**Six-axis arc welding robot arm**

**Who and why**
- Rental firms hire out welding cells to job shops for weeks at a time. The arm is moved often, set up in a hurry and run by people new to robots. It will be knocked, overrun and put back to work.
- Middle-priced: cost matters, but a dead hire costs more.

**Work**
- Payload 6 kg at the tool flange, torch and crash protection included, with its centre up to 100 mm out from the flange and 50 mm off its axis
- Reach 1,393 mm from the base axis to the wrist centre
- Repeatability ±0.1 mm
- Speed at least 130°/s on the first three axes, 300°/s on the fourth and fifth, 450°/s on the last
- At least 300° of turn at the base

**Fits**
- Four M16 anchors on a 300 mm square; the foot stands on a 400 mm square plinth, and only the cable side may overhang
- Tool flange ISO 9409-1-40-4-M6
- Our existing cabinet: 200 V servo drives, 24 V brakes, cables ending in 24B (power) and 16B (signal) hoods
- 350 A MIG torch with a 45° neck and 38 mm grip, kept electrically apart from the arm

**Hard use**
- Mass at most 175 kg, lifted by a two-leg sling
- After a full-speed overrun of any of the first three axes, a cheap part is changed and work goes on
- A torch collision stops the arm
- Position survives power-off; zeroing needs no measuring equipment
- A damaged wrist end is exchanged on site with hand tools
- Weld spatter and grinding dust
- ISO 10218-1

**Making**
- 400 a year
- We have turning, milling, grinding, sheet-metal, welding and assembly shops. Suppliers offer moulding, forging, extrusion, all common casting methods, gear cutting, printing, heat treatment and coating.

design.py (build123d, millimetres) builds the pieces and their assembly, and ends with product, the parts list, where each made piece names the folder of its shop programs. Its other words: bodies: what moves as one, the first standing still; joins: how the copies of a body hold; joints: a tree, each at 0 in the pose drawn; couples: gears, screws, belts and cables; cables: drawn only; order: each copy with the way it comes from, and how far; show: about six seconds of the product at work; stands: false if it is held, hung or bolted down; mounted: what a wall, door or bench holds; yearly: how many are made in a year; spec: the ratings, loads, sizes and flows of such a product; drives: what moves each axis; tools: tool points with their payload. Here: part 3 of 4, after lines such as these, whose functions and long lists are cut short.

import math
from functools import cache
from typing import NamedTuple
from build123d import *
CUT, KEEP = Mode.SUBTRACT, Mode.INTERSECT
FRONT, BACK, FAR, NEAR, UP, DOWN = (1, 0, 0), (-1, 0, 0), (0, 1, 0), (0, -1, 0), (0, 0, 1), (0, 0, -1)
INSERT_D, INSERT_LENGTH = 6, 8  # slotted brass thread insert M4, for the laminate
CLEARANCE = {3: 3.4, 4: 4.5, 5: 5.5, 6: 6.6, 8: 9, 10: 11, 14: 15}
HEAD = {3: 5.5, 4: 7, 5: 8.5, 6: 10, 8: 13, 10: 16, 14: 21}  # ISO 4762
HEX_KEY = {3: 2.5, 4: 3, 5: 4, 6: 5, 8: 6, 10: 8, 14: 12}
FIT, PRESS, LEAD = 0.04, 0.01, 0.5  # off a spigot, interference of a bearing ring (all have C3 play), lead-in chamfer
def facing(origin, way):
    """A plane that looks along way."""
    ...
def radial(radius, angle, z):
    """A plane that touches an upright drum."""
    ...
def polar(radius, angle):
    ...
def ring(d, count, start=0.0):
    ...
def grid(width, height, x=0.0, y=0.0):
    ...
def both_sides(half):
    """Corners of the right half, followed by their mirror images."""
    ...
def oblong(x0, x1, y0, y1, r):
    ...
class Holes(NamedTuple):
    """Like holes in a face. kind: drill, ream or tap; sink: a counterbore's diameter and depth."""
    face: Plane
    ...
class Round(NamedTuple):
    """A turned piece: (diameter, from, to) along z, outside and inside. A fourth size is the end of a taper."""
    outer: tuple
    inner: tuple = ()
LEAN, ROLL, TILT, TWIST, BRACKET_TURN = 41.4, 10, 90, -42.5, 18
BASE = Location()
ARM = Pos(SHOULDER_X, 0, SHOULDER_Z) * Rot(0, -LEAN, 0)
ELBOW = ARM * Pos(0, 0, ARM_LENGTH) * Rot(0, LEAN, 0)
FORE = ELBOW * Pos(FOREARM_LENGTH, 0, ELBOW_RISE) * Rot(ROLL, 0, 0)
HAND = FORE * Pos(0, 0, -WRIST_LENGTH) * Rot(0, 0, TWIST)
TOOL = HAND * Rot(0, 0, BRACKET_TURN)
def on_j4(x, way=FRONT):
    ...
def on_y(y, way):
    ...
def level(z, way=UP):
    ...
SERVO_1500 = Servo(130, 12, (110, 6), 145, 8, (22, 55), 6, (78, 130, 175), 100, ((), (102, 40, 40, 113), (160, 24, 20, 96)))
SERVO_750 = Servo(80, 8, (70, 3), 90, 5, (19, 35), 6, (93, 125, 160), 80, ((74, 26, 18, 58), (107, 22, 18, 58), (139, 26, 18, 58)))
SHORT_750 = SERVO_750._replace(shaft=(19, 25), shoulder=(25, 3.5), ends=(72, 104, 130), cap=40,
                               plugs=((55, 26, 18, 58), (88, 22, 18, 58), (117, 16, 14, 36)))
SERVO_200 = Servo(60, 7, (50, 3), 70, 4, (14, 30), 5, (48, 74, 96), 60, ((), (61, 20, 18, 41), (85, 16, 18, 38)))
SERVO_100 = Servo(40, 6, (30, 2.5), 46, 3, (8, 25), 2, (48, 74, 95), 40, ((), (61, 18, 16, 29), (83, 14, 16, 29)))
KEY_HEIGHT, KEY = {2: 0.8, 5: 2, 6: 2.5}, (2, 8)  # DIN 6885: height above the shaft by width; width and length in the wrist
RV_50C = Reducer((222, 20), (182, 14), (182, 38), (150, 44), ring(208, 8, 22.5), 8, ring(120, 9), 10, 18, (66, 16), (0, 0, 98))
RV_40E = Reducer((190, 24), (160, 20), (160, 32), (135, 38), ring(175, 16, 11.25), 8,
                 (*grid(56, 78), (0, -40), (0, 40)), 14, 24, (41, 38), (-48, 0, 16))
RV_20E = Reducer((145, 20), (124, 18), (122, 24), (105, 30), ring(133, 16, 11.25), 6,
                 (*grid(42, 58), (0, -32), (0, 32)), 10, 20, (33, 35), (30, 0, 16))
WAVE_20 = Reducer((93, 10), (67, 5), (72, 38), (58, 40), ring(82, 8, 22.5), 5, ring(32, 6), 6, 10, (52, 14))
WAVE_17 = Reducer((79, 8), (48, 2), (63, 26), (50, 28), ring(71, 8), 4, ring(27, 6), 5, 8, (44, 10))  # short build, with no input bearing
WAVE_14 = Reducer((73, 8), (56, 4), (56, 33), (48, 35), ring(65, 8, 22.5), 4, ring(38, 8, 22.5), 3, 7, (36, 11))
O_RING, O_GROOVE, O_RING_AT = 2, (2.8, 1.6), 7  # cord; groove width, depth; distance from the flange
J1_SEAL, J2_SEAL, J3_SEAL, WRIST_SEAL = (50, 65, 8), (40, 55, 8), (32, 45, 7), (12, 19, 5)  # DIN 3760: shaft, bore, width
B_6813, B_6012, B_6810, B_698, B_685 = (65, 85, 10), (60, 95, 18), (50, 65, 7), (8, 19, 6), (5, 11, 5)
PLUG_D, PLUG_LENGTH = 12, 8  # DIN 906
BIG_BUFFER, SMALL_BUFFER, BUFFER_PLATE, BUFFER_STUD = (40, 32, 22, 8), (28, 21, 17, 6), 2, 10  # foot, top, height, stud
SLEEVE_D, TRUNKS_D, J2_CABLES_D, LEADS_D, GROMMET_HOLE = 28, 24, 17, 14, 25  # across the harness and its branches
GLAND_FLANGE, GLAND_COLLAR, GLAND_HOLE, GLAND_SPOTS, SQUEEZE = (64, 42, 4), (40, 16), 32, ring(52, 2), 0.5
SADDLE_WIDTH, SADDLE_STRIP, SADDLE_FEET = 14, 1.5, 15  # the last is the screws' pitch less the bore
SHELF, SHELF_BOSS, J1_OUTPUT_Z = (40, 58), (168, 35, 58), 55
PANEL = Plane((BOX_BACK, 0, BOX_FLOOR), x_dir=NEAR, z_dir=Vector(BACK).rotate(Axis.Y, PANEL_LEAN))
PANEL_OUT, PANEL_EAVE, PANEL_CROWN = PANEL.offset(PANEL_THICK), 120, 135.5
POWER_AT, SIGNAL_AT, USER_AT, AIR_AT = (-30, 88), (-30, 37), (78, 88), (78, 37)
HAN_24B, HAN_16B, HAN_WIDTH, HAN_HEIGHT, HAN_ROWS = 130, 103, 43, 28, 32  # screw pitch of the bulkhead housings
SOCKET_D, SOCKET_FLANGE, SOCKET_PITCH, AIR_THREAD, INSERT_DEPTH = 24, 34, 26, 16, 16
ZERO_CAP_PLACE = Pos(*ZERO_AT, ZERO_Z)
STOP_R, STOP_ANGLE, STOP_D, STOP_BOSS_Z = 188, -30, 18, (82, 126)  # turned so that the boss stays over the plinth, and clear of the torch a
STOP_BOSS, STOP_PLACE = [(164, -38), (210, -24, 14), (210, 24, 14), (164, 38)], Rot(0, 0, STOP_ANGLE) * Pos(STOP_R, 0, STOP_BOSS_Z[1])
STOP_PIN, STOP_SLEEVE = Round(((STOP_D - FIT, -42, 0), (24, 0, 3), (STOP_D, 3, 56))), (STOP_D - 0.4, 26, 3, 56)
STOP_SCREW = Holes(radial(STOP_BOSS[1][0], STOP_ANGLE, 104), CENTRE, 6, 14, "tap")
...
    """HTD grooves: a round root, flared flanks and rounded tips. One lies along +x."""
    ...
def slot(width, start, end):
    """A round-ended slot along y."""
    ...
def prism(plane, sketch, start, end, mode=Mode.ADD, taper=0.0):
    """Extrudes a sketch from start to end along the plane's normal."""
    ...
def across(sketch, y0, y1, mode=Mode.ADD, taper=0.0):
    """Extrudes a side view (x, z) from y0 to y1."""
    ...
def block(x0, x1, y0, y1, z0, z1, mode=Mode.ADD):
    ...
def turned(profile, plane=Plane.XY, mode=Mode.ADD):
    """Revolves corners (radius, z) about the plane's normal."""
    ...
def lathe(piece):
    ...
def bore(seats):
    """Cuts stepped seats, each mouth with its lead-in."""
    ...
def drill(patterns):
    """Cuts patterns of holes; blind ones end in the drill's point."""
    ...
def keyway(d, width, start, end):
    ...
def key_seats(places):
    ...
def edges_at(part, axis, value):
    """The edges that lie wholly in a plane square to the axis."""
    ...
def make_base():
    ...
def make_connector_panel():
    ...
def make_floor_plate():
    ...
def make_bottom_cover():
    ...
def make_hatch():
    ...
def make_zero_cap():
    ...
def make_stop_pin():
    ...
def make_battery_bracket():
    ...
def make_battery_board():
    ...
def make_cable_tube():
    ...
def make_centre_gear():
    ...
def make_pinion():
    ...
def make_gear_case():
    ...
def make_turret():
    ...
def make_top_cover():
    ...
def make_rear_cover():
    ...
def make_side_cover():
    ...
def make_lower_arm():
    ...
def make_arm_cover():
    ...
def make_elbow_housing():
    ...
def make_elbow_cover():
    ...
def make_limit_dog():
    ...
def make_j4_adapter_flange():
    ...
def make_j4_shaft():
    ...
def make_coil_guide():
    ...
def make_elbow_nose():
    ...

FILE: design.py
# ======== Forearm and wrist

@cache
def forearm_skin():
    """Parted in the plane of J4 and J5. Cores form the sides, the fork's window and the flange."""
    with BuildPart() as forearm:
        across(fork_outline(FORK_R), -FORK_HALF, FORK_HALF)
        across(outline(FORK_WINDOW), -FORK_GAP, FORK_GAP, CUT)
        for way in (UP, DOWN):
            prism(level(0, way), outline(WINDOW_BEVEL), FORK_R, FORK_R - 5, CUT, taper=45)
        for side in (-1, 1):
            across(circles(2 * FORK_R), side * CHEEK_BOSS, side * FORK_HALF)
        with BuildPart() as web:
            block(FORK_WINDOW[3][0] - 5, FORK_WEB_X, -FORK_GAP, FORK_GAP, -RIB, RIB)
            prism(Plane.XY, circles(2 * (CHEEK_BOSS + 1), ((FORK_WEB_X, 0),)), -RIB, RIB, CUT)
            fillet(web.edges().filter_by(GeomType.CIRCLE), RIB_EDGE_R)
        neck = facing((NECK_X, 0, 0), FRONT)
        spigot, height = (NECK_SPIGOT[0] - 2 * FIT) / 2, NECK_SPIGOT[1]
        turned([(0, -height), (spigot - LEAD, -height), (spigot, LEAD - height), (spigot, 0), (NECK_FLANGE[0] / 2, 0), (NECK_FLANGE[0] / 2, NECK_FLANGE[1]),
                (NECK_D / 2, NECK_FLANGE[1], 4), (NECK_D / 2, FORK_BACK - NECK_X), (0, FORK_BACK - NECK_X)], neck)
        fillet([e for e in forearm.edges() if e.geom_type == GeomType.BSPLINE and e.center().X < FORK_BACK], 4)
        with BuildPart(mode=Mode.PRIVATE) as rib:
            prism(Plane.XY, outline(NECK_RIB), -RIB, RIB)
            prism(Plane.YZ, outline(RIB_SECTION), NECK_X, FORK_BACK, KEEP)
            fillet(rib.edges().sort_by(SortBy.LENGTH)[-2:], RIB_EDGE_R)
        for angle in range(0, 360, 90):
            add(rib.part, rotation=(angle, 0, 0))
        with BuildPart(mode=Mode.PRIVATE) as rib:
            prism(Plane.XY, outline(FORK_RIB), -RIB / 2, RIB / 2)
            fillet(rib.edges().sort_by(SortBy.LENGTH)[-2:], RIB_EDGE_R)
        for angle in (0, 180):
            add(rib.part, rotation=(angle, 0, 0))
    return forearm.part


@cache
def forearm_casting():
    length, gap, thick = MOTOR_LEDGE
    with BuildPart() as forearm:
        add(forearm_skin())
        with BuildPart(mode=CUT):
            across(outline(MOTOR_BAY), -FORK_HALF, FORK_HALF)
            across(fork_outline(FORK_RIM_R), -FORK_HALF, FORK_HALF, KEEP)
            across(outline(MOTOR_BAY), thick - MOTOR_SEAT, MOTOR_SEAT - thick)
            prism(Plane.YZ, circles(NECK_BORE), NECK_X - NECK_SPIGOT[1], FORK_BACK)
            for side, x in ((-1, J5_MOTOR_X), (1, J6_MOTOR_X)):
                across(fork_outline(FORK_RIM_R), side * BELT_POCKET, side * FORK_HALF)
                for up in (-1, 1):
                    block(x - length / 2, x + length / 2, side * (MOTOR_SEAT - thick), side * MOTOR_SEAT, up * gap, up * FORK_R, CUT)
            x = FOREARM_EARTH_BOLT.face.origin.X
            block(x - EARTH_BOSS / 2, x + EARTH_BOSS / 2, thick - MOTOR_SEAT, -MOTOR_SEAT, -gap, -FORK_R, CUT)
    return forearm.part


def make_forearm():
    with BuildPart() as forearm:
        add(forearm_casting())
        bore(FOREARM_SEATS)
        prism(NECK_BOLTS.face, circles(NECK_SCALLOP, NECK_SCALLOPS), NECK_BOLTS.grip, NECK_FLANGE[1] + 2, CUT)
        drill(FOREARM_HOLES)
    return forearm.part


def dome(rows, mode=Mode.ADD):
    for (z0, r0), (z1, r1) in zip(rows, rows[1:]):
        prism(Plane.XY, fork_outline(r0), z0, z1, mode, math.degrees(math.atan2(r0 - r1, z1 - z0)))


@cache
def fork_cover_skin():
    with BuildPart() as cover:
        dome(COVER_ROWS)
        fillet(edges_at(cover, Axis.Z, COVER_ROWS[-1][0]), 6)
        for x, y in COVER_SPOTS:
            turned(COVER_POCKET, facing((x, y, 0), UP), CUT)
    return cover.part


@cache
def fork_cover_casting():
    with BuildPart() as cover:
        add(fork_cover_skin())
        dome(COVER_ROOM, CUT)
    return cover.part


def make_fork_cover():
    with BuildPart() as cover:
        add(fork_cover_casting())
        drill(FORK_COVER_HOLES)
    return cover.part


def motor_plate_blank():
    with BuildSketch() as blank:
        RectangleRounded(*MOTOR_PLATE[:2], 4)
        Circle(SERVO_100.pilot[0] / 2 + 0.15, mode=CUT)
        with Locations(*PLATE_BOLTS[0].spots):
            SlotCenterToCenter(PLATE_SLOT, CLEARANCE[4], mode=CUT)
        add(circles(4, ((-20, 0),)), mode=CUT)  # for the hook of the spring gauge that tensions the belt
    return blank.sketch


def make_tension_plate():
    with BuildPart() as plate:
        extrude(motor_plate_blank(), amount=MOTOR_PLATE[2])
        drill(MOTOR_PLATE_HOLES)
    return plate.part


@cache
def wrist_casting():
    with BuildPart() as wrist:
        turned([(0, -WRIST_HALF), (FORK_R, -WRIST_HALF, 1.5), (FORK_R, WRIST_HALF, 1.5), (0, WRIST_HALF)], on_y(0, FAR))
        prism(Plane.XY, circles(WRIST_NECK), J6_CASE_Z, 0)
    return wrist.part


def make_wrist_body():
    with BuildPart() as wrist:
        add(wrist_casting())
        bore([*WRIST_SEATS, J5_PILOT_SEAT])
        drill(WRIST_HOLES)
    return wrist.part


def make_cartridge():
    with BuildPart() as cartridge:
        lathe(CARTRIDGE)
        add(make_ring(CARTRIDGE_RING, B_6810[0], CARTRIDGE_RING_Z - O_GROOVE[0] / 2, CARTRIDGE_RING_Z + O_GROOVE[0] / 2), mode=CUT)
        drill(CARTRIDGE_HOLES)
    return cartridge.part


def make_mitre_shaft():
    with BuildPart() as shaft:
        lathe(MITRE_SHAFT)
        key_seats(MITRE_KEYS)
    return shaft.part


def make_bearing_spacer():
    with BuildPart() as spacer:
        lathe(BEARING_SPACER)
    return spacer.part


def make_j5_input_shaft():
    with BuildPart() as shaft:
        lathe(J5_SHAFT)
        key_seats(J5_KEYS)
    return shaft.part


def make_j5_bearing_cap():
    outer, inner, depth = J5_CAP_GROOVE
    with BuildPart() as cap:
        lathe(J5_CAP)
        prism(Plane.XY, circles(outer) - circles(inner), -depth, 0, CUT)
        drill(J5_CAP_HOLES)
    return cap.part


# ======== Flange and torch holder

def make_tool_flange():
    with BuildPart() as flange:
        lathe(TOOL_FLANGE)
        drill(FLANGE_HOLES)
    return flange.part


def make_insulating_adapter():
    with BuildPart() as adapter:
        lathe(ADAPTER)
        drill(ADAPTER_HOLES)
    return adapter.part


def make_torch_bracket():
    with BuildPart() as bracket:
        across(outline(BRACKET), -BRACKET_WIDTH / 2, BRACKET_WIDTH / 2)
        drill(BRACKET_HOLES)
    return bracket.part


def clamp_outline(corners):
    with BuildSketch() as shape:
        add(outline(corners))
        Circle(TORCH_GRIP / 2, mode=CUT)
    return shape.sketch


def make_clamp_seat():
    with BuildPart() as seat:
        extrude(clamp_outline(CLAMP_SEAT), amount=CLAMP_HEIGHT / 2, both=True)
        drill(CLAMP_SEAT_HOLES)
    return seat.part


def make_clamp_cap():
    with BuildPart() as cap:
        extrude(clamp_outline(CLAMP_CAP), amount=CLAMP_HEIGHT / 2, both=True)
        drill(CLAMP_CAP_HOLES)
    return cap.part


# ======== Bought: servo motors, each with its holding brake and absolute encoder

def motor_section(motor, frame):
    """The square of the frame, notched at the corners for the screws."""
    half, head = frame / 2, HEAD[motor.screw] / 2
    notch = (motor.circle / math.sqrt(8) - head - 0.6) * frame / motor.frame
    quarter = [(notch, half, 1.5), (notch, notch, head), (half, notch, 1.5)]
    return outline(both_sides([*quarter, *((x, -y, r) for x, y, r in reversed(quarter))]))


def motor_plug(plug):
    if plug:
        at, length, width, reach = plug
        prism(Plane.XY, outline(oblong(-reach, -reach / 3, -width / 2, width / 2, 4)), -at - length / 2, -at + length / 2)


def rotor_discs(motor):
    """Magnets, brake disc and code disc: diameter, from, to."""
    stator, brake, encoder = motor.ends
    return [(0.5 * motor.frame, 8 - stator, -motor.flange - 6), (0.55 * motor.frame, 6 - brake, 10 - brake), (0.4 * motor.cap, 8 - encoder, 10 - encoder)]


def make_stator(motor):
    with BuildPart() as stator:
        with BuildSketch():
            Rectangle(motor.frame, motor.frame)
            Circle(motor.circle / 2 + 0.85 * HEAD[motor.screw], mode=KEEP)
            add(circles(CLEARANCE[motor.screw], ring(motor.circle, 4, 45)), mode=CUT)
        extrude(amount=-motor.flange)
        lathe(Round(((motor.pilot[0] - FIT, -1, motor.pilot[1]),)))
        prism(Plane.XY, motor_section(motor, motor.frame), -motor.ends[0], -motor.flange)
        motor_plug(motor.plugs[0])
        d, start, end = rotor_discs(motor)[0]
        prism(Plane.XY, circles(d + 1), start - 0.1, end + 0.1, CUT)
        prism(Plane.XY, circles(motor.shaft[0] + 0.06), -motor.ends[0], motor.pilot[1], CUT)
        if motor.shoulder:
            prism(Plane.XY, circles(motor.shoulder[0] + 0.06), end, motor.pilot[1], CUT)
    return stator.part


def motor_module(motor, k, frame):
    with BuildPart() as module:
        prism(Plane.XY, motor_section(motor, frame), -motor.ends[k], -motor.ends[k - 1])
        motor_plug(motor.plugs[k])
        d, start, end = rotor_discs(motor)[k]
        prism(Plane.XY, circles(d + 1), start - 0.2, end + 0.2, CUT)
        prism(Plane.XY, circles(motor.shaft[0] + 1), 4 - motor.ends[2], 0, CUT)
    return module.part


def make_brake(motor):
    return motor_module(motor, 1, motor.frame)


def make_encoder(motor):
    return motor_module(motor, 2, motor.cap)


def make_rotor(motor, end_screw=None):
    d, length = motor.shaft
    with BuildPart() as rotor:
        lathe(Round(((d - PRESS, 6 - motor.ends[2], length),)))
        for disc, start, end in rotor_discs(motor):
            prism(Plane.XY, circles(disc), start, end)
        if motor.shoulder:
            prism(Plane.XY, circles(motor.shoulder[0]), rotor_discs(motor)[0][2], motor.shoulder[1])
        prism(Plane.YZ, slot(motor.key, 0.275 * length, 0.925 * length), 0, d / 2 + KEY_HEIGHT[motor.key])
        if end_screw:
            drill([end_screw.tapped()._replace(face=level(length))])
    return rotor.part


# ======== Bought: reducers, with their own output bearings

def reducer_case(unit, inside):
    lathe(Round(((unit.rear[0] - FIT, -unit.rear[1], 0), (unit.flange[0], 0, unit.flange[1]), (unit.nose[0] - FIT, unit.flange[1], unit.nose[1])), inside))
    prism(Plane.XY, circles(unit.case_screw if unit is WAVE_20 else CLEARANCE[unit.case_screw], unit.case_spots), 0, unit.flange[1], CUT)


def output_holes(unit):
    return Holes(level(unit.output[1]), unit.output_spots, unit.output_screw, unit.output_thread, "tap", False)


def make_cycloid_case(unit):
    d, (width, depth) = unit.output[0] + FIT, O_GROOVE
    with BuildPart() as case:
        reducer_case(unit, ((d, -unit.rear[1], -4), (d + 6, -4, 16), (d, 16, unit.nose[1])))
        turned(oblong(unit.rear[0] / 2 - depth, unit.rear[0], -O_RING_AT - width / 2, -O_RING_AT + width / 2, 0.2), mode=CUT)
    return case.part


def make_cycloid_carrier(unit):
    (d, face), (hole, back), (x, y, seal), (width, depth) = unit.output, unit.inside, unit.port, O_GROOVE
    middle = (seal + O_RING) / 2
    with BuildPart() as carrier:
        lathe(Round(((d - FIT, -back, -3.95), (d + 6 - FIT, -3.95, 15.95), (d - FIT, 15.95, face))))
        prism(Plane.XY, circles(hole), -back, face if unit is RV_50C else face - 8, CUT)
        drill([output_holes(unit)])
        prism(Plane.XY, circles(8, (polar(J1_DRAIN_R, -J1_DRAIN_ANGLE) if unit is RV_50C else (x, y),)), -back, face, CUT)
        turned(oblong(middle - width / 2, middle + width / 2, -depth, 1, 0.2), facing((x, y, face), UP), CUT)
    return carrier.part


def make_centre_sleeve():
    with BuildPart() as sleeve:
        lathe(CENTRE_SLEEVE)
        drill([SLEEVE_HOLES])
    return sleeve.part


def shaft_socket(motor, bolt):
    prism(Plane.XY, circles(motor.shaft[0]), 0, motor.shaft[1], CUT)
    keyway(motor.shaft[0], motor.key, 0, motor.shaft[1])
    prism(Plane.XY, circles(CLEARANCE[bolt.size]), 0, motor.shaft[1] + bolt.grip, CUT)


def make_input_gear(motor, seal, bolt):
    end = motor.shaft[1]
    with BuildPart() as gear:
        lathe(Round(((seal[0], motor.pilot[1] + 2, end + 4), (seal[0] / 2, end + 4, end + bolt.grip))))
        shaft_socket(motor, bolt)
    return gear.part


def make_circular_spline(unit):
    cup, d, race = unit.inside[0] + 0.2, unit.output[0] + FIT, unit.output[1] - 12
    with BuildPart() as case:
        reducer_case(unit, ((cup, -unit.rear[1], race - 0.05), (d + 2, race - 0.05, race + 6.05), (d, race + 6.05, unit.nose[1])))
    return case.part


def make_flexspline(unit):
    (cup, hole), (d, face) = unit.inside, unit.output
    with BuildPart() as spline:
        lathe(Round(((cup, 0.5, face - 12), (d + 2 - FIT, face - 12, face - 6), (d - FIT, face - 6, face))))
        prism(Plane.XY, circles(cup - 2), 0, face - 16, CUT)
        prism(Plane.XY, circles(hole), 0 if unit is WAVE_17 else face - 5, face, CUT)
        drill([output_holes(unit)])
    return spline.part


def make_j4_generator():
    cam = J4_CASE_X - J4_MOTOR_X + 1
    with BuildPart() as generator:
        lathe(Round(((26, 6, cam), (WAVE_20.inside[0] - 2.1, cam, cam + 8), (26, cam + 8, SERVO_200.shaft[1] + J4_INPUT_BOLT.grip))))
        shaft_socket(SERVO_200, J4_INPUT_BOLT)
    return generator.part


def make_j5_generator():
    d, start, end = B_698[0], J5_CAP.inner[1][1] + B_698[2], J5_JOURNAL[2]
    with BuildPart() as generator:
        lathe(Round(((WAVE_17.inside[0] - 2.1, start + 0.5, 8.5), (MITRE_HUB, 8.5, end))))
        prism(Plane.XY, circles(11), start, end)
        prism(Plane.XY, circles(d), start, end, CUT)
        keyway(d, KEY[0], start, end)
    return generator.part


def make_j6_generator():
    cam = 1 - J6_CASE_Z
    with BuildPart() as generator:
        lathe(Round(((MITRE_HUB, HUB_Y, cam), (WAVE_14.inside[0] - 2.1, cam, cam + 6)), ((B_698[0], HUB_Y, cam + 6),)))
        keyway(B_698[0], KEY[0], HUB_Y, cam + 6)
        drill([WAVE_SCREW])
    return generator.part


def make_mitre_gear():
    r = MITRE_TEETH / 2
    with BuildPart() as tooth:
        for size in (0.7, 1):
            with BuildSketch(Plane((size * r, 0, size * r), x_dir=FAR, z_dir=(1, 0, 1))):
                Polygon(*((size * x, size * y) for x, y in MITRE_TOOTH), align=None)
        loft()
    with BuildPart() as gear:
        turned(MITRE_BLANK)
        with PolarLocations(0, MITRE_TEETH):
            add(tooth.part)
        keyway(B_698[0], KEY[0], 0, MITRE_BACK)
        drill([MITRE_SCREW])
    return gear.part

def make_pulley():
    with BuildPart() as pulley:
        lathe(PULLEY)
        prism(Plane.XY, circles(PULLEY_D + 2) - pulley_outline(), *PULLEY.outer[1][1:], CUT)
        keyway(PULLEY.inner[0][0], KEY[0], *PULLEY.inner[0][1:])
        drill([PULLEY_SCREW._replace(face=PULLEY_SCREW.face.offset(2), depth=PULLEY_SCREW.depth + 2)])
    return pulley.part


def make_belt(span):
    with BuildPart() as belt:  # its teeth, which lie in the pulleys' grooves, are not drawn
        with BuildSketch():
            SlotCenterPoint((span / 2, 0), (0, 0), PULLEY_D + 2 * BELT[1])
            SlotCenterPoint((span / 2, 0), (0, 0), PULLEY_D, mode=CUT)
        extrude(amount=BELT[0])
    return belt.part


# ======== Bought: standard parts

def make_ring(inner, outer, start, end):
    with BuildPart() as part:
        with BuildSketch(level(start)):
            Circle(outer / 2)
            Circle(inner / 2, mode=CUT)
        extrude(amount=end - start)
    return part.part


def make_bearing_ring(bearing, outer):
    d, outside, width = bearing
    race = d + 0.32 * (outside - d)
    with BuildPart() as part:
        turned(oblong(*((race / 2 + 0.03, outside / 2) if outer else (d / 2, race / 2)), 0, width, 0.3 if d < 20 else 0.6))
        with Locations((0, 0, width / 2)):  # the row of balls, in its race
            Torus(race / 2, (outside - d) / 10 + 0.03 * outer, mode=CUT if outer else Mode.ADD)
    return part.part


def make_lip_seal(seal):
    lip, rim, width = seal[0] / 2 - 0.15, seal[1] / 2 + 0.1, seal[2]
    wall = min(2, (rim - lip) / 3.2)
    with BuildPart() as part:
        turned([(rim, 0), (rim, width), (lip + wall / 2, width), (lip, 1 + wall), (lip, 1), (lip + wall, 1), (lip + 1.25 * wall, width - wall),
                (rim - wall, width - wall), (rim - wall, 0)])
    return part.part


def make_o_ring(d):
    with BuildPart() as part:
        Torus((d + O_RING) / 2, O_RING / 2)
    return part.part


@cache
def make_screw(size, length, washer=0):
    r, head = size / 2, HEAD[size] / 2
    with BuildPart() as screw:
        turned([(0, -length), (r - 0.4, -length), (r, 0.4 - length), (r, 0), (head, 0), (head, 0.9 * size), (head - 0.1 * size, size), (0, size)], level(washer))
        prism(level(washer), hexagon(HEX_KEY[size]), 0.45 * size, size, CUT)
        if washer:
            prism(Plane.XY, circles(2 * size), 0, washer)
    return screw.part


@cache
def make_set_screw(size, length):
    with BuildPart() as screw:
        turned([(0, 0), (size / 2, 0), (size / 2, 0.4 - length), (size / 2 - 0.4, -length), (0, -length)])
        prism(Plane.XY, hexagon(size / 2), -length / 2, 0, CUT)
    return screw.part


def make_dowel(pins):
    with BuildPart() as dowel:
        lathe(Round(((pins.d, 0, pins.length),)))
    return dowel.part


def make_key():
    with BuildPart() as key:
        prism(Plane.YZ, slot(KEY[0], -KEY[1] / 2, KEY[1] / 2), KEY_TOP - KEY[0], KEY_TOP)
    return key.part


def make_lifting_ring():
    with BuildPart() as lifting_ring:  # it turns on its screw, above the groove
        turned([(0, -13), (4, -13), (4, 0), (12, 0), (12, 2), (10.5, 2), (10.5, 3), (12, 3), (12, 8, 1.5), (0, 8)])
        with Locations((0, 0, 18.5)):
            Torus(14, 4, rotation=(90, 0, 0))
    return lifting_ring.part


def make_buffer(buffer):
    """A hexagon key reaches the stud through the hole in the middle."""
    foot, top, height, stud = buffer
    with BuildPart() as part:
        turned([(0, -BUFFER_STUD), (stud / 2, -BUFFER_STUD), (stud / 2, 0), (foot / 2, 0), (foot / 2, BUFFER_PLATE), (foot / 2 - 1, BUFFER_PLATE),
                (top / 2, height, 1.5), (0.6 * stud, height), (0.6 * stud, BUFFER_PLATE), (0, BUFFER_PLATE)])
        prism(Plane.XY, hexagon(stud / 2), -2, BUFFER_PLATE, CUT)
    return part.part


def make_stop_block():
    bolt = WRIST_BUFFER_BOLTS[0]
    with BuildPart() as stop:
        prism(Plane.XY, outline(STOP_BLOCK_FOOT), 0, BUFFER_PLATE)
        prism(Plane.XY, outline(STOP_BLOCK), BUFFER_PLATE, STOP_BLOCK_HEIGHT)
        chamfer(edges_at(stop, Axis.Z, STOP_BLOCK_HEIGHT), 1.5)
        drill([bolt.clear().seen_from(bolt.face.location)])
    return stop.part


def make_grommet(hole):
    r = hole / 2
    with BuildPart() as grommet:
        turned([(r - 3, 3, 1.5), (r + 4, 3, 1.5), (r + 4, 0), (r + 0.2, 0), (r + 0.2, -6), (r - 3, -6, 1.5)])
    return grommet.part


def make_saddle(bundle, bolts):
    d = bundle - SQUEEZE
    with BuildPart() as saddle:
        with BuildSketch(Plane.XZ):
            Rectangle(bundle + SADDLE_FEET + 11, 2 * SADDLE_STRIP)
            SlotOverall(2 * (d + SADDLE_STRIP), d + 2 * SADDLE_STRIP, rotation=90)
            SlotOverall(2 * d, d, rotation=90, mode=CUT)
        extrude(amount=SADDLE_WIDTH / 2, both=True)
        split(bisect_by=Plane.XY)
        drill([bolts.clear().seen_from(bolts.face.location)])
    return saddle.part


def make_loop_clip():
    d, end = LEADS_D - SQUEEZE, CLIP_WIDTH / 2
    with BuildPart() as clip:
        with BuildSketch(Plane.XZ):
            with Locations((-CLIP_TAB, 0)):
                Rectangle(CLIP_TAB + end, CLIP_BOLT.grip, align=Align.MIN)
            with Locations((-CLIP_TAB, d / 2 + SADDLE_STRIP)):
                Circle(d / 2 + SADDLE_STRIP)
                Circle(d / 2, mode=CUT)
        extrude(amount=end, both=True)
        Hole(CLEARANCE[CLIP_BOLT.size] / 2)
    return clip.part


def make_gland(cables, sleeve):
    """Its flange grips the cables, and its collar their sleeve."""
    (length, width, thick), (collar, height) = GLAND_FLANGE, GLAND_COLLAR
    with BuildPart() as gland:
        with BuildSketch():
            SlotOverall(length, width)
            add(circles(CLEARANCE[5], GLAND_SPOTS), mode=CUT)
            Circle((cables - SQUEEZE) / 2, mode=CUT)
        extrude(amount=thick)
        turned([((sleeve - SQUEEZE) / 2, thick), (collar / 2, thick), (collar / 2, height, 2), ((sleeve - SQUEEZE) / 2, height, 3)])
    return gland.part


def make_entry_frame():
    with BuildPart() as frame:
        with BuildSketch():
            add(outline(ENTRY_FRAME))
            add(circles(CLEARANCE[ENTRY_BOLTS.size], ENTRY_BOLTS.spots), mode=CUT)
            for d, y, *_ in LINES.values():
                add(circles(d - SQUEEZE, ((-y, 0),)), mode=CUT)
        extrude(amount=ENTRY_BOLTS.grip)
    return frame.part


def make_window_guard():
    (width, start, end), t = SHAFT_WINDOW, WINDOW_GUARD
    outer, inner = J4_SHAFT.outer[1][0], J4_SHAFT.inner[0][0]
    with BuildPart() as guard:
        across(slot(width + 4 * t, start - 2 * t, end + 2 * t), 0, outer)
        prism(Plane.XY, circles(outer), 0, J4_SHAFT_LENGTH, CUT)
        across(slot(width + 0.3, start - 0.15, end + 0.15), 0, outer)
        prism(Plane.XY, circles(outer + 2 * t) - circles(inner - 2 * t), 0, J4_SHAFT_LENGTH, KEEP)
        across(slot(width - 2 * t, start + t, end - t), 0, outer, CUT)
    return guard.part


# ======== Bought: electrical and air fittings

def make_connector_housing(pitch):
    with BuildPart() as housing:
        with BuildSketch():
            RectangleRounded(pitch + 10, HAN_WIDTH, 4)
            add(circles(CLEARANCE[4], grid(pitch, HAN_ROWS)), mode=CUT)
        extrude(amount=HOUSING_BOLTS.grip)
        with BuildSketch():
            RectangleRounded(pitch - 10, HAN_WIDTH, 3)
        extrude(amount=HAN_HEIGHT)
        block(8 - pitch / 2, pitch / 2 - 8, -18.5, 18.5, 3, HAN_HEIGHT, CUT)
        block(9 - pitch / 2, pitch / 2 - 9, -17, 17, 0, 3, CUT)
    return housing.part


def make_connector_insert(pitch, columns):
    with BuildPart() as insert:
        block(9 - pitch / 2, pitch / 2 - 9, -17, 17, -INSERT_DEPTH, 3)
        with BuildSketch(level(3)):
            with GridLocations(6.5, 7, columns, 4):
                Circle(1)
        extrude(amount=-10, mode=CUT)
    return insert.part


def make_round_socket():
    with BuildPart() as socket:
        with BuildSketch():
            RectangleRounded(SOCKET_FLANGE, SOCKET_FLANGE, 4)
            add(circles(CLEARANCE[3], grid(SOCKET_PITCH, SOCKET_PITCH)), mode=CUT)
        extrude(amount=SOCKET_BOLTS.grip)
        lathe(Round(((SOCKET_D - 1, -INSERT_DEPTH, 1), (SOCKET_D + 1, 1, 14))))
        prism(Plane.XY, circles(SOCKET_D - 2), 11, 14, CUT)
        prism(Plane.XY, circles(2, (*ring(15, 9), *ring(5.5, 3))), 3, 11, CUT)
    return socket.part


def make_user_outlet():
    (across_flats, nut), (nose, height) = USER_OUTLET_NUT, USER_OUTLET_NOSE
    with BuildPart() as socket:
        prism(Plane.XY, circles(USER_OUTLET.d), -USER_OUTLET_THREAD, 0)
        prism(Plane.XY, hexagon(across_flats), 0, nut)
        prism(Plane.XY, circles(nose), nut, height)
        prism(Plane.XY, circles(12) - circles(8.2), nut, height, CUT)
        prism(Plane.XY, circles(0.8, (*ring(5.8, 9), *ring(2.2, 3))), nut, height, CUT)
    return socket.part


def make_air_inlet():
    with BuildPart() as fitting:
        prism(Plane.XY, hexagon(24), 0, 13)
        prism(Plane.XY, circles(AIR_THREAD), -INSERT_DEPTH, 0)
        turned([(0, 13), (6.5, 13), (6.5, 1), (2, 0), (2, -INSERT_DEPTH), (0, -INSERT_DEPTH)], mode=CUT)
    return fitting.part


def make_lock_nut():
    with BuildPart() as nut:
        extrude(hexagon(24), amount=8)
        Hole(AIR_THREAD / 2)
    return nut.part


def make_air_outlet():
    with BuildPart() as fitting:
        turned([(6.5, -3), (AIR_THREAD / 2, -3), (AIR_THREAD / 2, -20), (2, -20), (2, -12), (6.5, -12)])
    return fitting.part


def make_earth_lug():
    with BuildPart() as lug:
        prism(Plane.XY, circles(10), 0, EARTH_BOLT.grip)
        block(-16, 0, -2.5, 2.5, 0, EARTH_BOLT.grip)
        block(-16, -8, -2.5, 2.5, 0, 5)
        Hole(CLEARANCE[EARTH_BOLT.size] / 2)
    return lug.part


def make_cell_holder():
    with BuildPart() as holder:
        Box(*HOLDER, align=(Align.CENTER, Align.CENTER, Align.MIN))
        for k in (-1, 0, 1):
            across(circles(CELL[0], ((k * CELL_PITCH, CELL_HEIGHT),)), -CELL[1] / 2, CELL[1] / 2, CUT)
        drill([HOLDER_BOLTS.clear(8).seen_from(HOLDER_PLACE)])
    return holder.part


def make_cell():
    with BuildPart() as cell:
        lathe(Round(((CELL[0], 0, CELL[1] - 1.2), (5, CELL[1] - 1.2, CELL[1]))))
    return cell.part


def make_junction():
    length, height, depth = JUNCTION
    with BuildPart() as junction:
        block(-28, 28, -height / 2, height / 2, 0, JUNCTION_BOLTS.grip)
        block(-length / 2, 0, -height / 2, height / 2, 0, depth)
        for z in range(6, depth, 20):
            block(0, length / 2, -height / 2, height / 2, z, z + 18)
        drill([JUNCTION_BOLTS.clear().seen_from(JUNCTION_FACE.location)])
    return junction.part


# ======== Bought: collision sensor and torch

def make_revolved(profile):
    with BuildPart() as part:
        turned(profile)
    return part.part


def make_sensor_housing():
    with BuildPart() as sensor:
        turned(SENSOR)
        prism(Plane.XY, circles(5, (SENSOR_LID_SCREW,)), SENSOR_TOP, SENSOR_TOP + 2)
        prism(facing((*SENSOR_LID_SCREW, SENSOR_TOP), UP), hexagon(2), 0.5, 2, CUT)
        drill([SENSOR_BOLTS.clear(), SENSOR_PINS.mates()])
        with BuildSketch(SENSOR_BOLTS.face.offset(SENSOR_BOLTS.grip)):
            with PolarLocations(29.5, 4):
                SlotOverall(14, 8)
        extrude(amount=40, mode=CUT)
    return sensor.part


def make_sensor_output():
    with BuildPart() as output:
        turned(SENSOR_OUTPUT)
        lathe(Round(((OUTPUT_PILOT[0] - FIT / 2, BRACKET_TOP - OUTPUT_PILOT[1], BRACKET_TOP + 1),)))
        drill([BRACKET_BOLTS.tapped()._replace(depth=7, through=True), BRACKET_PINS.mates()])
    return output.part


def make_torch_body():
    with BuildPart() as body:
        turned(TORCH_BODY)
        across(outline(TORCH_SWITCH), -8, 8)
        with BuildPart(mode=CUT):  # the seam of its two shells
            prism(Plane.XZ.rotated((0, 0, TORCH_SEAM[0])), outline(oblong(-25, 25, 16, 126, 0.1)), -TORCH_SEAM[1] / 2, TORCH_SEAM[1] / 2)
            turned([(max(r - TORCH_SEAM[1], 0), z) for r, z in TORCH_BODY], mode=CUT)
        prism(radial(22, TORCH_SEAM[0], 62), circles(8), -2, 1, CUT)
        prism(radial(22, 235, 40), Rot(0, 0, 90) * slot(6, -6, 6), -2.5, 1, CUT)
        across(outline(TORCH_BUTTON), -5, 5)
        prism(Plane.XY, circles(3, ring(22, 4, 45)), 98, 104, CUT)  # sockets for gas, air and the switch
        prism(radial(17.5, 55, 0), outline(TORCH_LATCH), -8, 0, CUT)
        prism(Plane.YZ, slot(CLAMP_PINS.d, 1 - CLAMP_HEIGHT / 2, CLAMP_HEIGHT / 2 - 1), -TORCH_GRIP / 2, 3.5 - TORCH_GRIP / 2, CUT)  # keyway
    return body.part


def make_torch_nut():
    with BuildPart() as nut:
        turned(TORCH_NUT)
        prism(Plane.XY, circles(2.5, ring(45, NUT_FLUTES)), TORCH_NUT[-1][1], TORCH_NUT[2][1], CUT)
        for z in NUT_GROOVES:
            turned([(20.8, z), (23, z - 1.5), (23, z + 1.5)], mode=CUT)
    return nut.part


def make_nozzle_holder():
    with BuildPart() as holder:
        turned(NOZZLE_HOLDER)
        prism(Plane.XY, circles(2 * HOLDER_FLATS[0]) - hexagon(HOLDER_FLATS[0]), *HOLDER_FLATS[1:], CUT)
    return holder.part


def make_torch_neck():
    top = TORCH_BODY[0][1]
    with BuildPart() as neck:
        with BuildLine(Plane.XZ):
            drop = Line((0, top), (0, -NECK_DROP))
            bend = JernArc(drop @ 1, drop % 1, NECK_BEND_R, -NECK_BEND)
            Line(bend @ 1, bend @ 1 + (bend % 1) * NECK_RUN)
        with BuildSketch(level(top)):
            Circle(TORCH_NECK / 2)
            Circle(3, mode=CUT)
        sweep()
    return neck.part


# ======== Screws: patterns, their frame, and the body that carries them
# Reducer screws are class 12.9. Screws and set screws in metal go in with medium threadlocker; the earth screws have toothed washers instead.

SCREWS = {
    "Panel screw": ([PANEL_BOLTS], BASE, "base"),
    "Floor screw": ([FLOOR_BOLTS], BASE, "base"),
    "Bottom screw": ([BOTTOM_BOLTS], BASE, "base"),
    "Housing screw": ([HOUSING_BOLTS], BASE, "base"),
    "Socket screw": ([SOCKET_BOLTS], BASE, "base"),
    "Hatch screw": (HATCH_BOLTS, BASE, "base"),
    "Zero cap screw": ([ZERO_BOLTS], BASE, "base"),
    "Earth screw": ([EARTH_BOLT], BASE, "base"),
    "Harness saddle screw": ([ENTRY_BOLTS], BASE, "base"),
    "J1 output screw": ([J1_OUTPUT_BOLTS], BASE, "base"),
    "Tube screw": ([TUBE_BOLTS], BASE, "base"),
    "Bracket foot screw": ([BATTERY_BOLTS], BASE, "base"),
    "Holder screw": ([HOLDER_BOLTS], BASE, "base"),
    "Board screw": ([BOARD_BOLTS], BASE, "base"),
    "Centre gear screw": ([GEAR_BOLTS], BASE, "J1 centre gear"),
    "J1 case screw": ([J1_CASE_BOLTS], BASE, "turret"),
    "J1 motor screw": ([J1_MOTOR_BOLTS], BASE, "turret"),
    "J1 input screw": ([J1_INPUT_BOLT], BASE, "J1 rotor"),
    "J1 saddle screw": ([J1_SADDLE_BOLTS], BASE, "turret"),
    "Turret screw": ([WELL_BOLTS], BASE, "turret"),
    "Turret cover screw": ([*TOP_BOLTS, REAR_BOLTS, SIDE_BOLTS], BASE, "turret"),
    "Turret gland screw": (TURRET_GLANDS, BASE, "turret"),
    "Saddle screw": ([SADDLE_BOLTS], BASE, "turret"),
    "J2 case screw": ([J2_CASE_BOLTS], BASE, "turret"),
    "J2 motor screw": ([J2_MOTOR_BOLTS], BASE, "turret"),
    "J2 input screw": ([J2_INPUT_BOLT], BASE, "J2 rotor"),
    "J2 output screw": ([J2_OUTPUT_BOLTS], ARM, "lower arm"),
    "J3 output screw": ([J3_OUTPUT_BOLTS], ARM, "lower arm"),
    "Arm cover screw": (ARM_COVER_BOLTS, ARM, "lower arm"),
    "Arm gland screw": (ARM_GLANDS, ARM, "lower arm"),
    "Arm earth screw": (ARM_EARTH_BOLTS, ARM, "lower arm"),
    "J3 case screw": ([J3_CASE_BOLTS], ELBOW, "elbow"),
    "J3 motor screw": ([J3_MOTOR_BOLTS], ELBOW, "elbow"),
    "J3 input screw": ([J3_INPUT_BOLT], ELBOW, "J3 rotor"),
    "Dog screw": ([DOG_BOLTS], ELBOW, "elbow"),
    "J4 case screw": ([J4_CASE_BOLTS], ELBOW, "elbow"),
    "J4 motor screw": ([J4_MOTOR_BOLTS], ELBOW, "elbow"),
    "J4 input screw": ([J4_INPUT_BOLT], ELBOW, "J4 rotor"),
    "Nose screw": ([NOSE_BOLTS], ELBOW, "elbow"),
    "Junction screw": ([JUNCTION_BOLTS], ELBOW, "elbow"),
    "Elbow gland screw": ([ELBOW_GLAND], ELBOW, "elbow"),
    "Elbow saddle screw": ([ELBOW_SADDLE_BOLTS, LEAD_SADDLE_BOLTS], ELBOW, "elbow"),
    "Elbow earth screw": (ELBOW_EARTH_BOLTS, ELBOW, "elbow"),
    "Elbow cover screw": (ELBOW_COVER_BOLTS, ELBOW, "elbow"),
    "J4 output screw": ([J4_OUTPUT_BOLTS], ELBOW, "forearm"),
    "Coil clip screw": ([CLIP_BOLT], ELBOW * J4_SHAFT_PLACE, "forearm"),
    "Neck screw": ([NECK_BOLTS], FORE, "forearm"),
    "Forearm earth screw": ([FOREARM_EARTH_BOLT], FORE, "forearm"),
    "Fork cover screw": (FORK_COVER_BOLTS, FORE, "forearm"),
    "Plate screw": (PLATE_BOLTS, FORE, "forearm"),
    "Wrist motor screw": (WRIST_MOTOR_BOLTS, FORE, "forearm"),
    "J5 buffer screw": (WRIST_BUFFER_BOLTS, FORE, "forearm"),
    "J5 case screw": ([J5_CASE_BOLTS], FORE, "forearm"),
    "J5 output screw": ([J5_OUTPUT_BOLTS], FORE, "wrist"),
    "Cartridge screw": (CARTRIDGE_BOLTS, FORE, "wrist"),
    "J6 case screw": ([J6_CASE_BOLTS], FORE, "wrist"),
    "Flange screw": ([FLANGE_BOLTS], HAND, "hand"),
    "Adapter screw": ([ADAPTER_BOLTS], HAND, "hand"),
    "Sensor screw": ([SENSOR_BOLTS], HAND, "hand"),
    "Torch bracket screw": ([BRACKET_BOLTS], TOOL, "hand"),
    "Clamp seat screw": ([CLAMP_SEAT_BOLTS], TOOL, "hand"),
    "Clamp screw": ([CLAMP_BOLTS], TOOL * TORCH_PLACE, "hand"),
}

DOWELS = {  # with their frame, and the piece that they are pressed into
    "Turret dowel": (TURRET_PINS, BASE, "Gear case"),
    "Nose dowel": (NOSE_PINS, ELBOW, "Elbow housing"),
    "Neck dowel": (NECK_PINS, FORE, "Forearm"),
    "Flange dowel": (FLANGE_PINS, HAND, "Tool flange"),
    "Sensor dowel": (SENSOR_PINS, HAND, "Insulating adapter"),
    "Bracket dowel": (BRACKET_PINS, TOOL, "Torch bracket"),
    "Clamp dowel": (CLAMP_PINS, TOOL, "Clamp seat"),
}


def screws(name):
    patterns, frame, _ = SCREWS[name]
    return [frame * place * make_screw(bolts.size, bolts.length, bolts.washer) for bolts in patterns for place in bolts.places()]


def dowels(name):
    pins, frame, _ = DOWELS[name]
    return [frame * place * make_dowel(pins) for place in pins.seats().places(-pins.sunk)]


def port_ring(unit):
    return Pos(*unit.port[:2], unit.output[1] - O_GROOVE[1] + O_RING / 2) * make_o_ring(unit.port[2])


def set_screw_at(z, radius):
    return facing((radius, 0, z), FRONT).location


WRIST_MOTORS = [FORE * J5_MOTOR, FORE * J6_MOTOR]
MITRES = [FORE * MITRE_AXES[0], FORE * MITRE_AXES[1] * Rot(0, 0, 180 / MITRE_TEETH)]
PULLEYS = [*(place * Pos(0, 0, PULLEY_Y - 1 - MOTOR_SEAT) for place in WRIST_MOTORS),
           FORE * on_y(-PULLEY_END, FAR).location, FORE * on_y(PULLEY_END, NEAR).location]
SMALL_BEARINGS = [place * Pos(0, 0, z) for place in MITRES for z in MITRE_BEARINGS]
SMALL_BEARINGS += [FORE * J5_REDUCER * Pos(0, 0, J5_CAP.inner[1][1])]
KEYS = [place * Pos(0, 0, z) for place, seats in (*((place, MITRE_KEYS) for place in MITRES), (FORE * J5_REDUCER, J5_KEYS)) for z in seats]
GLANDS = [frame * bolts.face.location for frame, bolts in ((BASE, TURRET_GLANDS[0]), *((ARM, bolts) for bolts in ARM_GLANDS), (ELBOW, ELBOW_GLAND))]
EARTH_POINTS = [frame * bolt.face.location for frame, bolts in ((BASE, [EARTH_BOLT]), (ARM, ARM_EARTH_BOLTS), (ELBOW, ELBOW_EARTH_BOLTS), (FORE, [FOREARM_EARTH_BOLT]))
                for bolt in bolts]
INSERTS = [HAND * place for place in SENSOR_BOLTS.tapped().places()]
GREASE_PLUGS = [frame * place for frame, patterns in ((BASE, [J1_DRAIN, J1_FILL, J2_PLUGS]), (ARM, ARM_PLUGS), (ELBOW, ELBOW_PLUGS), (FORE, WRIST_PLUGS))
                for holes in patterns for place in holes.places()]
TORCH, BELT_Z = TOOL * TORCH_PLACE, PULLEY_Y + 0.75 - MOTOR_SEAT

if __name__ == "__main__":
    fork_cover, pulley, mitre_gear = make_fork_cover(), make_pulley(), make_mitre_gear()
    assembly = Compound(children=[
        BASE * make_base(),  # Base-1
        PANEL.location * make_connector_panel(),  # Connector panel-1
        FLOOR_BOLTS.face.location * make_floor_plate(),  # Floor plate-1
        BOTTOM_BOLTS.face.location * make_bottom_cover(),  # Bottom cover-1
        BASE * make_hatch(),  # Hatch-1
        ZERO_CAP_PLACE * make_zero_cap(),  # Zero cap-1
        STOP_PLACE * make_stop_pin(),  # Stop pin-1

        STOP_PLACE * make_ring(*STOP_SLEEVE),  # Stop sleeve-1
        STOP_SCREW.places(STOP_R + STOP_PIN.outer[0][0] / 2 + 10 - STOP_BOSS[1][0])[0] * make_set_screw(6, 10),  # Stop screw-1
        PANEL_OUT.location * Pos(*POWER_AT) * make_connector_housing(HAN_24B),  # Power housing-1
        PANEL_OUT.location * Pos(*POWER_AT) * make_connector_insert(HAN_24B, 16),  # Power insert-1
        PANEL_OUT.location * Pos(*SIGNAL_AT) * make_connector_housing(HAN_16B),  # Signal housing-1
        PANEL_OUT.location * Pos(*SIGNAL_AT) * make_connector_insert(HAN_16B, 10),  # Signal insert-1
        PANEL_OUT.location * Pos(*USER_AT) * make_round_socket(),  # User socket-1
        PANEL_OUT.location * Pos(*AIR_AT) * make_air_inlet(),  # Air inlet-1
        PANEL.location * Pos(*AIR_AT, -8) * make_lock_nut(),  # Air inlet nut-1
        *[place * make_earth_lug() for place in EARTH_POINTS],  # Earth terminal
        ENTRY_FACE.location * make_entry_frame(),  # Harness saddle-1
        BASE * make_battery_bracket(),  # Battery bracket-1
        HOLDER_PLACE * make_cell_holder(),  # Cell holder-1
        *[HOLDER_PLACE * Pos(k * CELL_PITCH, -CELL[1] / 2, CELL_HEIGHT) * Rot(-90, 0, 0) * make_cell() for k in (-1, 0, 1)],  # Cell
        BOARD_BOLTS.face.location * Pos(0, 0, SPACER[1]) * make_battery_board(),  # Battery board-1
        *[place * make_ring(3.2, SPACER[0], 0, SPACER[1]) for place in BOARD_BOLTS.tapped().places()],  # Spacer
        Pos(0, 0, SHELF_BOSS[1]) * make_cable_tube(),  # Cable tube-1
        Pos(0, 0, SHELF_BOSS[1] + CABLE_TUBE.outer[-1][2]) * make_revolved(TUBE_BUSH),  # Tube bush-1
        J1_REDUCER * make_cycloid_carrier(RV_50C),  # J1 reducer carrier-1
        J1_REDUCER * make_cycloid_case(RV_50C),  # J1 reducer case-1
        J1_REDUCER * Pos(0, 0, -O_RING_AT) * make_o_ring(RV_50C.rear[0] - 2 * O_GROOVE[1]),  # J1 O-ring-1
        J1_REDUCER * port_ring(RV_50C),  # J1 face O-ring-1
        Pos(0, 0, SHELF_BOSS[1] + O_GROOVE[0] / 2) * make_o_ring(J1_SEAL[0]),  # Tube O-ring-1
        Pos(0, 0, GEAR_Z) * make_centre_sleeve(),  # J1 reducer input-1
        Pos(0, 0, GEAR_Z) * make_centre_gear(),  # Centre gear-1
        Pos(0, 0, WELL_FLOOR[0]) * make_bearing_ring(B_6813, False),  # Gear bearing inner-1
        Pos(0, 0, WELL_FLOOR[0]) * make_bearing_ring(B_6813, True),  # Gear bearing outer-1
        BASE * make_gear_case(),  # Gear case-1
        Pos(0, 0, SEAL_BOSS[1] - J1_SEAL[2]) * make_lip_seal(J1_SEAL),  # J1 lip seal-1
        J1_MOTOR * make_stator(SHORT_750),  # Short 750 W stator-1
        J1_MOTOR * make_brake(SHORT_750),  # Short 750 W brake-1
        J1_MOTOR * make_encoder(SHORT_750),  # Short 750 W encoder-1
        J1_ROTOR * make_rotor(SHORT_750, J1_INPUT_BOLT),  # Short 750 W rotor-1
        J1_ROTOR * make_pinion(),  # Pinion-1
        J1_ROTOR * Pos(0, 0, PINION_END) * make_ring(*END_WASHER[:2], 0, END_WASHER[2]),  # End washer-1
        J1_SADDLE_BOLTS.face.location * make_saddle(LEADS_D, J1_SADDLE_BOLTS),  # Lead saddle-1
        BASE * make_turret(),  # Turret-1
        BASE * make_top_cover(),  # Top cover-1
        REAR_FACE.location * make_rear_cover(),  # Rear cover-1
        SIDE_FACE.location * make_side_cover(),  # Side cover-1
        *[place * make_lifting_ring() for place in EYE_HOLES.places()],  # Lifting ring
        *[stud.face.location * make_buffer(BIG_BUFFER) for stud in TURRET_BUFFER_STUDS],  # J2 buffer
        SADDLE_FACE.location * make_saddle(SLEEVE_D, SADDLE_BOLTS),  # Cable saddle-1
        *[place * make_gland(TRUNKS_D, SLEEVE_D) for place in GLANDS],  # Harness gland
        TURRET_GLANDS[1].face.location * make_gland(J2_CABLES_D, J2_CABLES_D),  # Motor cable gland-1
        J2_REDUCER * make_cycloid_case(RV_40E),  # J2 reducer case-1
        J2_REDUCER * Rot(0, 0, LEAN) * make_cycloid_carrier(RV_40E),  # J2 reducer carrier-1
        J2_REDUCER * Pos(0, 0, -O_RING_AT) * make_o_ring(RV_40E.rear[0] - 2 * O_GROOVE[1]),  # J2 O-ring-1
        J2_REDUCER * Rot(0, 0, LEAN) * port_ring(RV_40E),  # Port O-ring-1
        J2_MOTOR * make_input_gear(SERVO_1500, J2_SEAL, J2_INPUT_BOLT),  # J2 reducer input-1
        J2_MOTOR_BOLTS.face.location * Pos(0, 0, -TURRET_SEATS[2].steps[2][1]) * make_lip_seal(J2_SEAL),  # J2 lip seal-1
        J2_MOTOR * make_stator(SERVO_1500),  # 1500 W stator-1
        J2_MOTOR * make_brake(SERVO_1500),  # 1500 W brake-1
        J2_MOTOR * make_encoder(SERVO_1500),  # 1500 W encoder-1
        J2_MOTOR * make_rotor(SERVO_1500, J2_INPUT_BOLT),  # 1500 W rotor-1
        ARM * make_lower_arm(),  # Lower arm-1
        ARM * make_arm_cover(),  # Arm cover-1
        *[ARM * stud.face.location * make_buffer(SMALL_BUFFER) for stud in ARM_BUFFER_STUDS],  # J3 buffer
        ELBOW * make_elbow_housing(),  # Elbow housing-1
        ELBOW * make_elbow_cover(),  # Elbow cover-1
        *[ELBOW * place * make_limit_dog() for place in DOG_BOLTS.tapped().places()],  # Limit dog
        ELBOW * ELBOW_GROMMET.location * make_grommet(GROMMET_HOLE),  # Small grommet-1
        ELBOW * ELBOW_SADDLE_BOLTS.face.location * make_saddle(SLEEVE_D, SADDLE_BOLTS),  # Cable saddle-2
        ELBOW * LEAD_SADDLE_BOLTS.face.location * make_saddle(LEADS_D, J1_SADDLE_BOLTS),  # Lead saddle-2
        ELBOW * JUNCTION_FACE.location * make_junction(),  # Harness connector-1
        ELBOW * AIR_OUTLET.face.location * make_air_outlet(),  # Air outlet-1
        ELBOW * USER_OUTLET.face.location * make_user_outlet(),  # User outlet-1
        ELBOW * J3_REDUCER * make_cycloid_case(RV_20E),  # J3 reducer case-1
        ELBOW * J3_REDUCER * Rot(0, 0, LEAN) * make_cycloid_carrier(RV_20E),  # J3 reducer carrier-1
        ELBOW * J3_REDUCER * Pos(0, 0, -O_RING_AT) * make_o_ring(RV_20E.rear[0] - 2 * O_GROOVE[1]),  # J3 O-ring-1
        ELBOW * J3_REDUCER * Rot(0, 0, LEAN) * port_ring(RV_20E),  # Port O-ring-2
        ELBOW * J3_MOTOR * make_input_gear(SERVO_750, J3_SEAL, J3_INPUT_BOLT),  # J3 reducer input-1
        ELBOW * J3_MOTOR_BOLTS.face.location * Pos(0, 0, -ELBOW_SEATS[1].steps[2][1]) * make_lip_seal(J3_SEAL),  # J3 lip seal-1
        ELBOW * J3_MOTOR * make_stator(SERVO_750),  # 750 W stator-1
        ELBOW * J3_MOTOR * make_brake(SERVO_750),  # 750 W brake-1
        ELBOW * J3_MOTOR * make_encoder(SERVO_750),  # 750 W encoder-1
        ELBOW * J3_MOTOR * make_rotor(SERVO_750, J3_INPUT_BOLT),  # 750 W rotor-1
        ELBOW * J4_MOTOR * make_j4_adapter_flange(),  # J4 adapter flange-1
        ELBOW * J4_MOTOR * make_stator(SERVO_200),  # 200 W stator-1
        ELBOW * J4_MOTOR * make_brake(SERVO_200),  # 200 W brake-1
        ELBOW * J4_MOTOR * make_encoder(SERVO_200),  # 200 W encoder-1
        ELBOW * J4_MOTOR * make_rotor(SERVO_200, J4_INPUT_BOLT),  # 200 W rotor-1
        ELBOW * J4_MOTOR * make_j4_generator(),  # J4 wave generator-1
        ELBOW * J4_REDUCER * make_circular_spline(WAVE_20),  # J4 circular spline-1
        ELBOW * J4_REDUCER * Rot(0, 0, ROLL) * make_flexspline(WAVE_20),  # J4 flexspline-1
        ELBOW * J4_SHAFT_PLACE * make_j4_shaft(),  # J4 shaft-1
        ELBOW * NOSE_PLACE * make_elbow_nose(),  # Elbow nose-1
        ELBOW * J4_SHAFT_PLACE * make_window_guard(),  # Window grommet-1
        ELBOW * on_j4(0).location * make_coil_guide(),  # Coil guide-1
        ELBOW * J4_SHAFT_PLACE * make_ring(*COIL_SLEEVE),  # Coil sleeve-1
        ELBOW * J4_SHAFT_PLACE * CLIP_BOLT.face.location * make_loop_clip(),  # Coil clip-1
        ELBOW * J4_SHAFT_PLACE * Pos(0, 0, J4_SHAFT.outer[2][2] - B_6012[2]) * make_bearing_ring(B_6012, False),  # J4 bearing inner-1
        ELBOW * J4_SHAFT_PLACE * Pos(0, 0, J4_SHAFT.outer[2][2] - B_6012[2]) * make_bearing_ring(B_6012, True),  # J4 bearing outer-1
        FORE * make_forearm(),  # Forearm-1
        *[FORE * bolts.face.location * fork_cover for bolts in FORK_COVER_BOLTS],  # Fork cover
        *[FORE * bolt.face.location * make_stop_block() for bolt in WRIST_BUFFER_BOLTS],  # J5 buffer
        *[place * make_tension_plate() for place in WRIST_MOTORS],  # Tension plate
        *[place * make_stator(SERVO_100) for place in WRIST_MOTORS],  # 100 W stator
        *[place * make_brake(SERVO_100) for place in WRIST_MOTORS],  # 100 W brake
        *[place * make_encoder(SERVO_100) for place in WRIST_MOTORS],  # 100 W encoder
        *[place * make_rotor(SERVO_100) for place in WRIST_MOTORS],  # 100 W rotor
        *[place * pulley for place in PULLEYS],  # Pulley
        *[place * set_screw_at(PULLEY_SCREW.face.origin.Z, KEY_TOP + 8) * make_set_screw(3, 8) for place in PULLEYS],  # Pulley set screw
        WRIST_MOTORS[0] * Pos(0, 0, BELT_Z) * make_belt(-J5_MOTOR_X),  # J5 belt-1
        WRIST_MOTORS[1] * Pos(0, 0, BELT_Z) * make_belt(-J6_MOTOR_X),  # J6 belt-1
        FORE * J5_REDUCER * make_circular_spline(WAVE_17),  # J5 circular spline-1
        FORE * J5_REDUCER * make_flexspline(WAVE_17),  # J5 flexspline-1
        FORE * J5_REDUCER * make_j5_generator(),  # J5 wave generator-1
        FORE * J5_REDUCER * make_j5_input_shaft(),  # J5 input shaft-1
        FORE * J5_REDUCER * make_j5_bearing_cap(),  # J5 bearing cap-1
        FORE * J5_OUTPUT_BOLTS.face.location * make_bearing_ring(B_685, False),  # Pilot bearing inner-1
        FORE * J5_OUTPUT_BOLTS.face.location * make_bearing_ring(B_685, True),  # Pilot bearing outer-1
        *[place * make_key() for place in KEYS],  # Shaft key
        *[place * make_ring(4, INSERT_D, -INSERT_LENGTH, 0) for place in INSERTS],  # Thread insert
        FORE * make_wrist_body(),  # Wrist body-1
        *[FORE * place * make_cartridge() for place in MITRE_AXES],  # Cartridge
        MITRES[0] * Pos(0, 0, CARTRIDGE.outer[1][2] - B_6810[2]) * make_bearing_ring(B_6810, False),  # J5 bearing inner-1
        MITRES[0] * Pos(0, 0, CARTRIDGE.outer[1][2] - B_6810[2]) * make_bearing_ring(B_6810, True),  # J5 bearing outer-1
        *[place * make_bearing_ring(B_698, False) for place in SMALL_BEARINGS],  # Shaft bearing inner
        *[place * make_bearing_ring(B_698, True) for place in SMALL_BEARINGS],  # Shaft bearing outer
        *[place * make_mitre_shaft() for place in MITRES],  # Mitre shaft
        *[place * make_bearing_spacer() for place in MITRES],  # Bearing spacer
        *[place * mitre_gear for place in MITRES],  # Mitre gear
        *[place * set_screw_at(MITRE_SCREW.face.origin.Z, KEY_TOP + 3) * make_set_screw(3, 3) for place in MITRES],  # Hub set screw
        MITRES[1] * set_screw_at(KEY_Y, KEY_TOP + 3) * make_set_screw(3, 3),  # Hub set screw-3
        *[place * Pos(0, 0, CARTRIDGE.outer[-1][2] - WRIST_SEAL[2]) * make_lip_seal(WRIST_SEAL) for place in MITRES],  # Wrist lip seal
        *[place * Pos(0, 0, CARTRIDGE_RING_Z) * make_o_ring(CARTRIDGE_RING) for place in MITRES],  # Cartridge O-ring
        MITRES[1] * make_j6_generator(),  # J6 wave generator-1
        FORE * J6_REDUCER * make_circular_spline(WAVE_14),  # J6 circular spline-1
        FORE * Rot(0, 0, TWIST) * J6_REDUCER * make_flexspline(WAVE_14),  # J6 flexspline-1
        HAND * make_tool_flange(),  # Tool flange-1
        HAND * make_insulating_adapter(),  # Insulating adapter-1
        *[HAND * place * Pos(0, 0, -WASHER[2]) * make_ring(*WASHER[:2], 0, WASHER[2]) for place in ADAPTER_BOLTS.places()],  # Adapter washer
        HAND * make_sensor_housing(),  # Collision sensor-1
        HAND * make_revolved(SENSOR_BOOT),  # Sensor boot-1
        TOOL * make_sensor_output(),  # Sensor output-1
        TOOL * make_torch_bracket(),  # Torch bracket-1
        TORCH * make_clamp_seat(),  # Clamp seat-1
        TORCH * make_clamp_cap(),  # Clamp cap-1
        TORCH * make_torch_body(),  # Torch body-1
        TORCH * make_torch_nut(),  # Torch collar-1
        TORCH * make_torch_neck(),  # Torch neck-1
        TORCH * NOZZLE_PLACE * make_nozzle_holder(),  # Nozzle holder-1
        TORCH * NOZZLE_PLACE * make_revolved(NOZZLE),  # Gas nozzle-1
        TORCH * NOZZLE_PLACE * make_revolved(CONTACT_TIP),  # Contact tip-1
        *[place * make_set_screw(PLUG_D, PLUG_LENGTH) for place in GREASE_PLUGS],  # Grease plug
        *dowels("Turret dowel"),  # Turret dowel
        *dowels("Nose dowel"),  # Nose dowel
        *dowels("Neck dowel"),  # Neck dowel
        *dowels("Flange dowel"),  # Flange dowel
        *dowels("Sensor dowel"),  # Sensor dowel
        *dowels("Bracket dowel"),  # Bracket dowel
        *dowels("Clamp dowel"),  # Clamp dowel
        *screws("Panel screw"),  # Panel screw
        *screws("Floor screw"),  # Floor screw
        *screws("Bottom screw"),  # Bottom screw
        *screws("Housing screw"),  # Housing screw
        *screws("Socket screw"),  # Socket screw
        *screws("Hatch screw"),  # Hatch screw
        *screws("Zero cap screw"),  # Zero cap screw
        *screws("Earth screw"),  # Earth screw
        *screws("Harness saddle screw"),  # Harness saddle screw
        *screws("J1 output screw"),  # J1 output screw
        *screws("Tube screw"),  # Tube screw
        *screws("Bracket foot screw"),  # Bracket foot screw
        *screws("Holder screw"),  # Holder screw
        *screws("Board screw"),  # Board screw
        *screws("Centre gear screw"),  # Centre gear screw
        *screws("J1 case screw"),  # J1 case screw
        *screws("J1 motor screw"),  # J1 motor screw
        *screws("J1 input screw"),  # J1 input screw
        *screws("J1 saddle screw"),  # J1 saddle screw
        *screws("Turret screw"),  # Turret screw
        *screws("Turret cover screw"),  # Turret cover screw
        *screws("Turret gland screw"),  # Turret gland screw
        *screws("Saddle screw"),  # Saddle screw
        *screws("J2 case screw"),  # J2 case screw
        *screws("J2 motor screw"),  # J2 motor screw
        *screws("J2 input screw"),  # J2 input screw
        *screws("J2 output screw"),  # J2 output screw
        *screws("J3 output screw"),  # J3 output screw
        *screws("Arm cover screw"),  # Arm cover screw
        *screws("Arm gland screw"),  # Arm gland screw
        *screws("Arm earth screw"),  # Arm earth screw
        *screws("J3 case screw"),  # J3 case screw
        *screws("J3 motor screw"),  # J3 motor screw
        *screws("J3 input screw"),  # J3 input screw
        *screws("Dog screw"),  # Dog screw
        *screws("J4 case screw"),  # J4 case screw
        *screws("J4 motor screw"),  # J4 motor screw
        *screws("J4 input screw"),  # J4 input screw
        *screws("Nose screw"),  # Nose screw
        *screws("Junction screw"),  # Junction screw
        *screws("Elbow gland screw"),  # Elbow gland screw
        *screws("Elbow saddle screw"),  # Elbow saddle screw
        *screws("Elbow earth screw"),  # Elbow earth screw
        *screws("Elbow cover screw"),  # Elbow cover screw
        *screws("J4 output screw"),  # J4 output screw
        *screws("Coil clip screw"),  # Coil clip screw
        *screws("Neck screw"),  # Neck screw
        *screws("Forearm earth screw"),  # Forearm earth screw
        *screws("Fork cover screw"),  # Fork cover screw
        *screws("Plate screw"),  # Plate screw
        *screws("Wrist motor screw"),  # Wrist motor screw
        *screws("J5 buffer screw"),  # J5 buffer screw
        *screws("J5 case screw"),  # J5 case screw
        *screws("J5 output screw"),  # J5 output screw
        *screws("Cartridge screw"),  # Cartridge screw
        *screws("J6 case screw"),  # J6 case screw
        *screws("Flange screw"),  # Flange screw
        *screws("Adapter screw"),  # Adapter screw
        *screws("Sensor screw"),  # Sensor screw
        *screws("Torch bracket screw"),  # Torch bracket screw
        *screws("Clamp seat screw"),  # Clamp seat screw
        *screws("Clamp screw"),  # Clamp screw
    ])


# ======== Product

RED, GREY, MOTOR_GREY = "#e00808 paint", "#4c4c4e paint", "#444446 paint"
# The aluminium castings are A356-T6, solution treated and aged at the foundry before they are machined
IRON, DUCTILE, CAST_ALLOY, BAR_ALLOY, SHEET_STEEL = "cast iron", "ductile iron", "aluminium A356", "aluminium 6061-T6", "steel DC01"
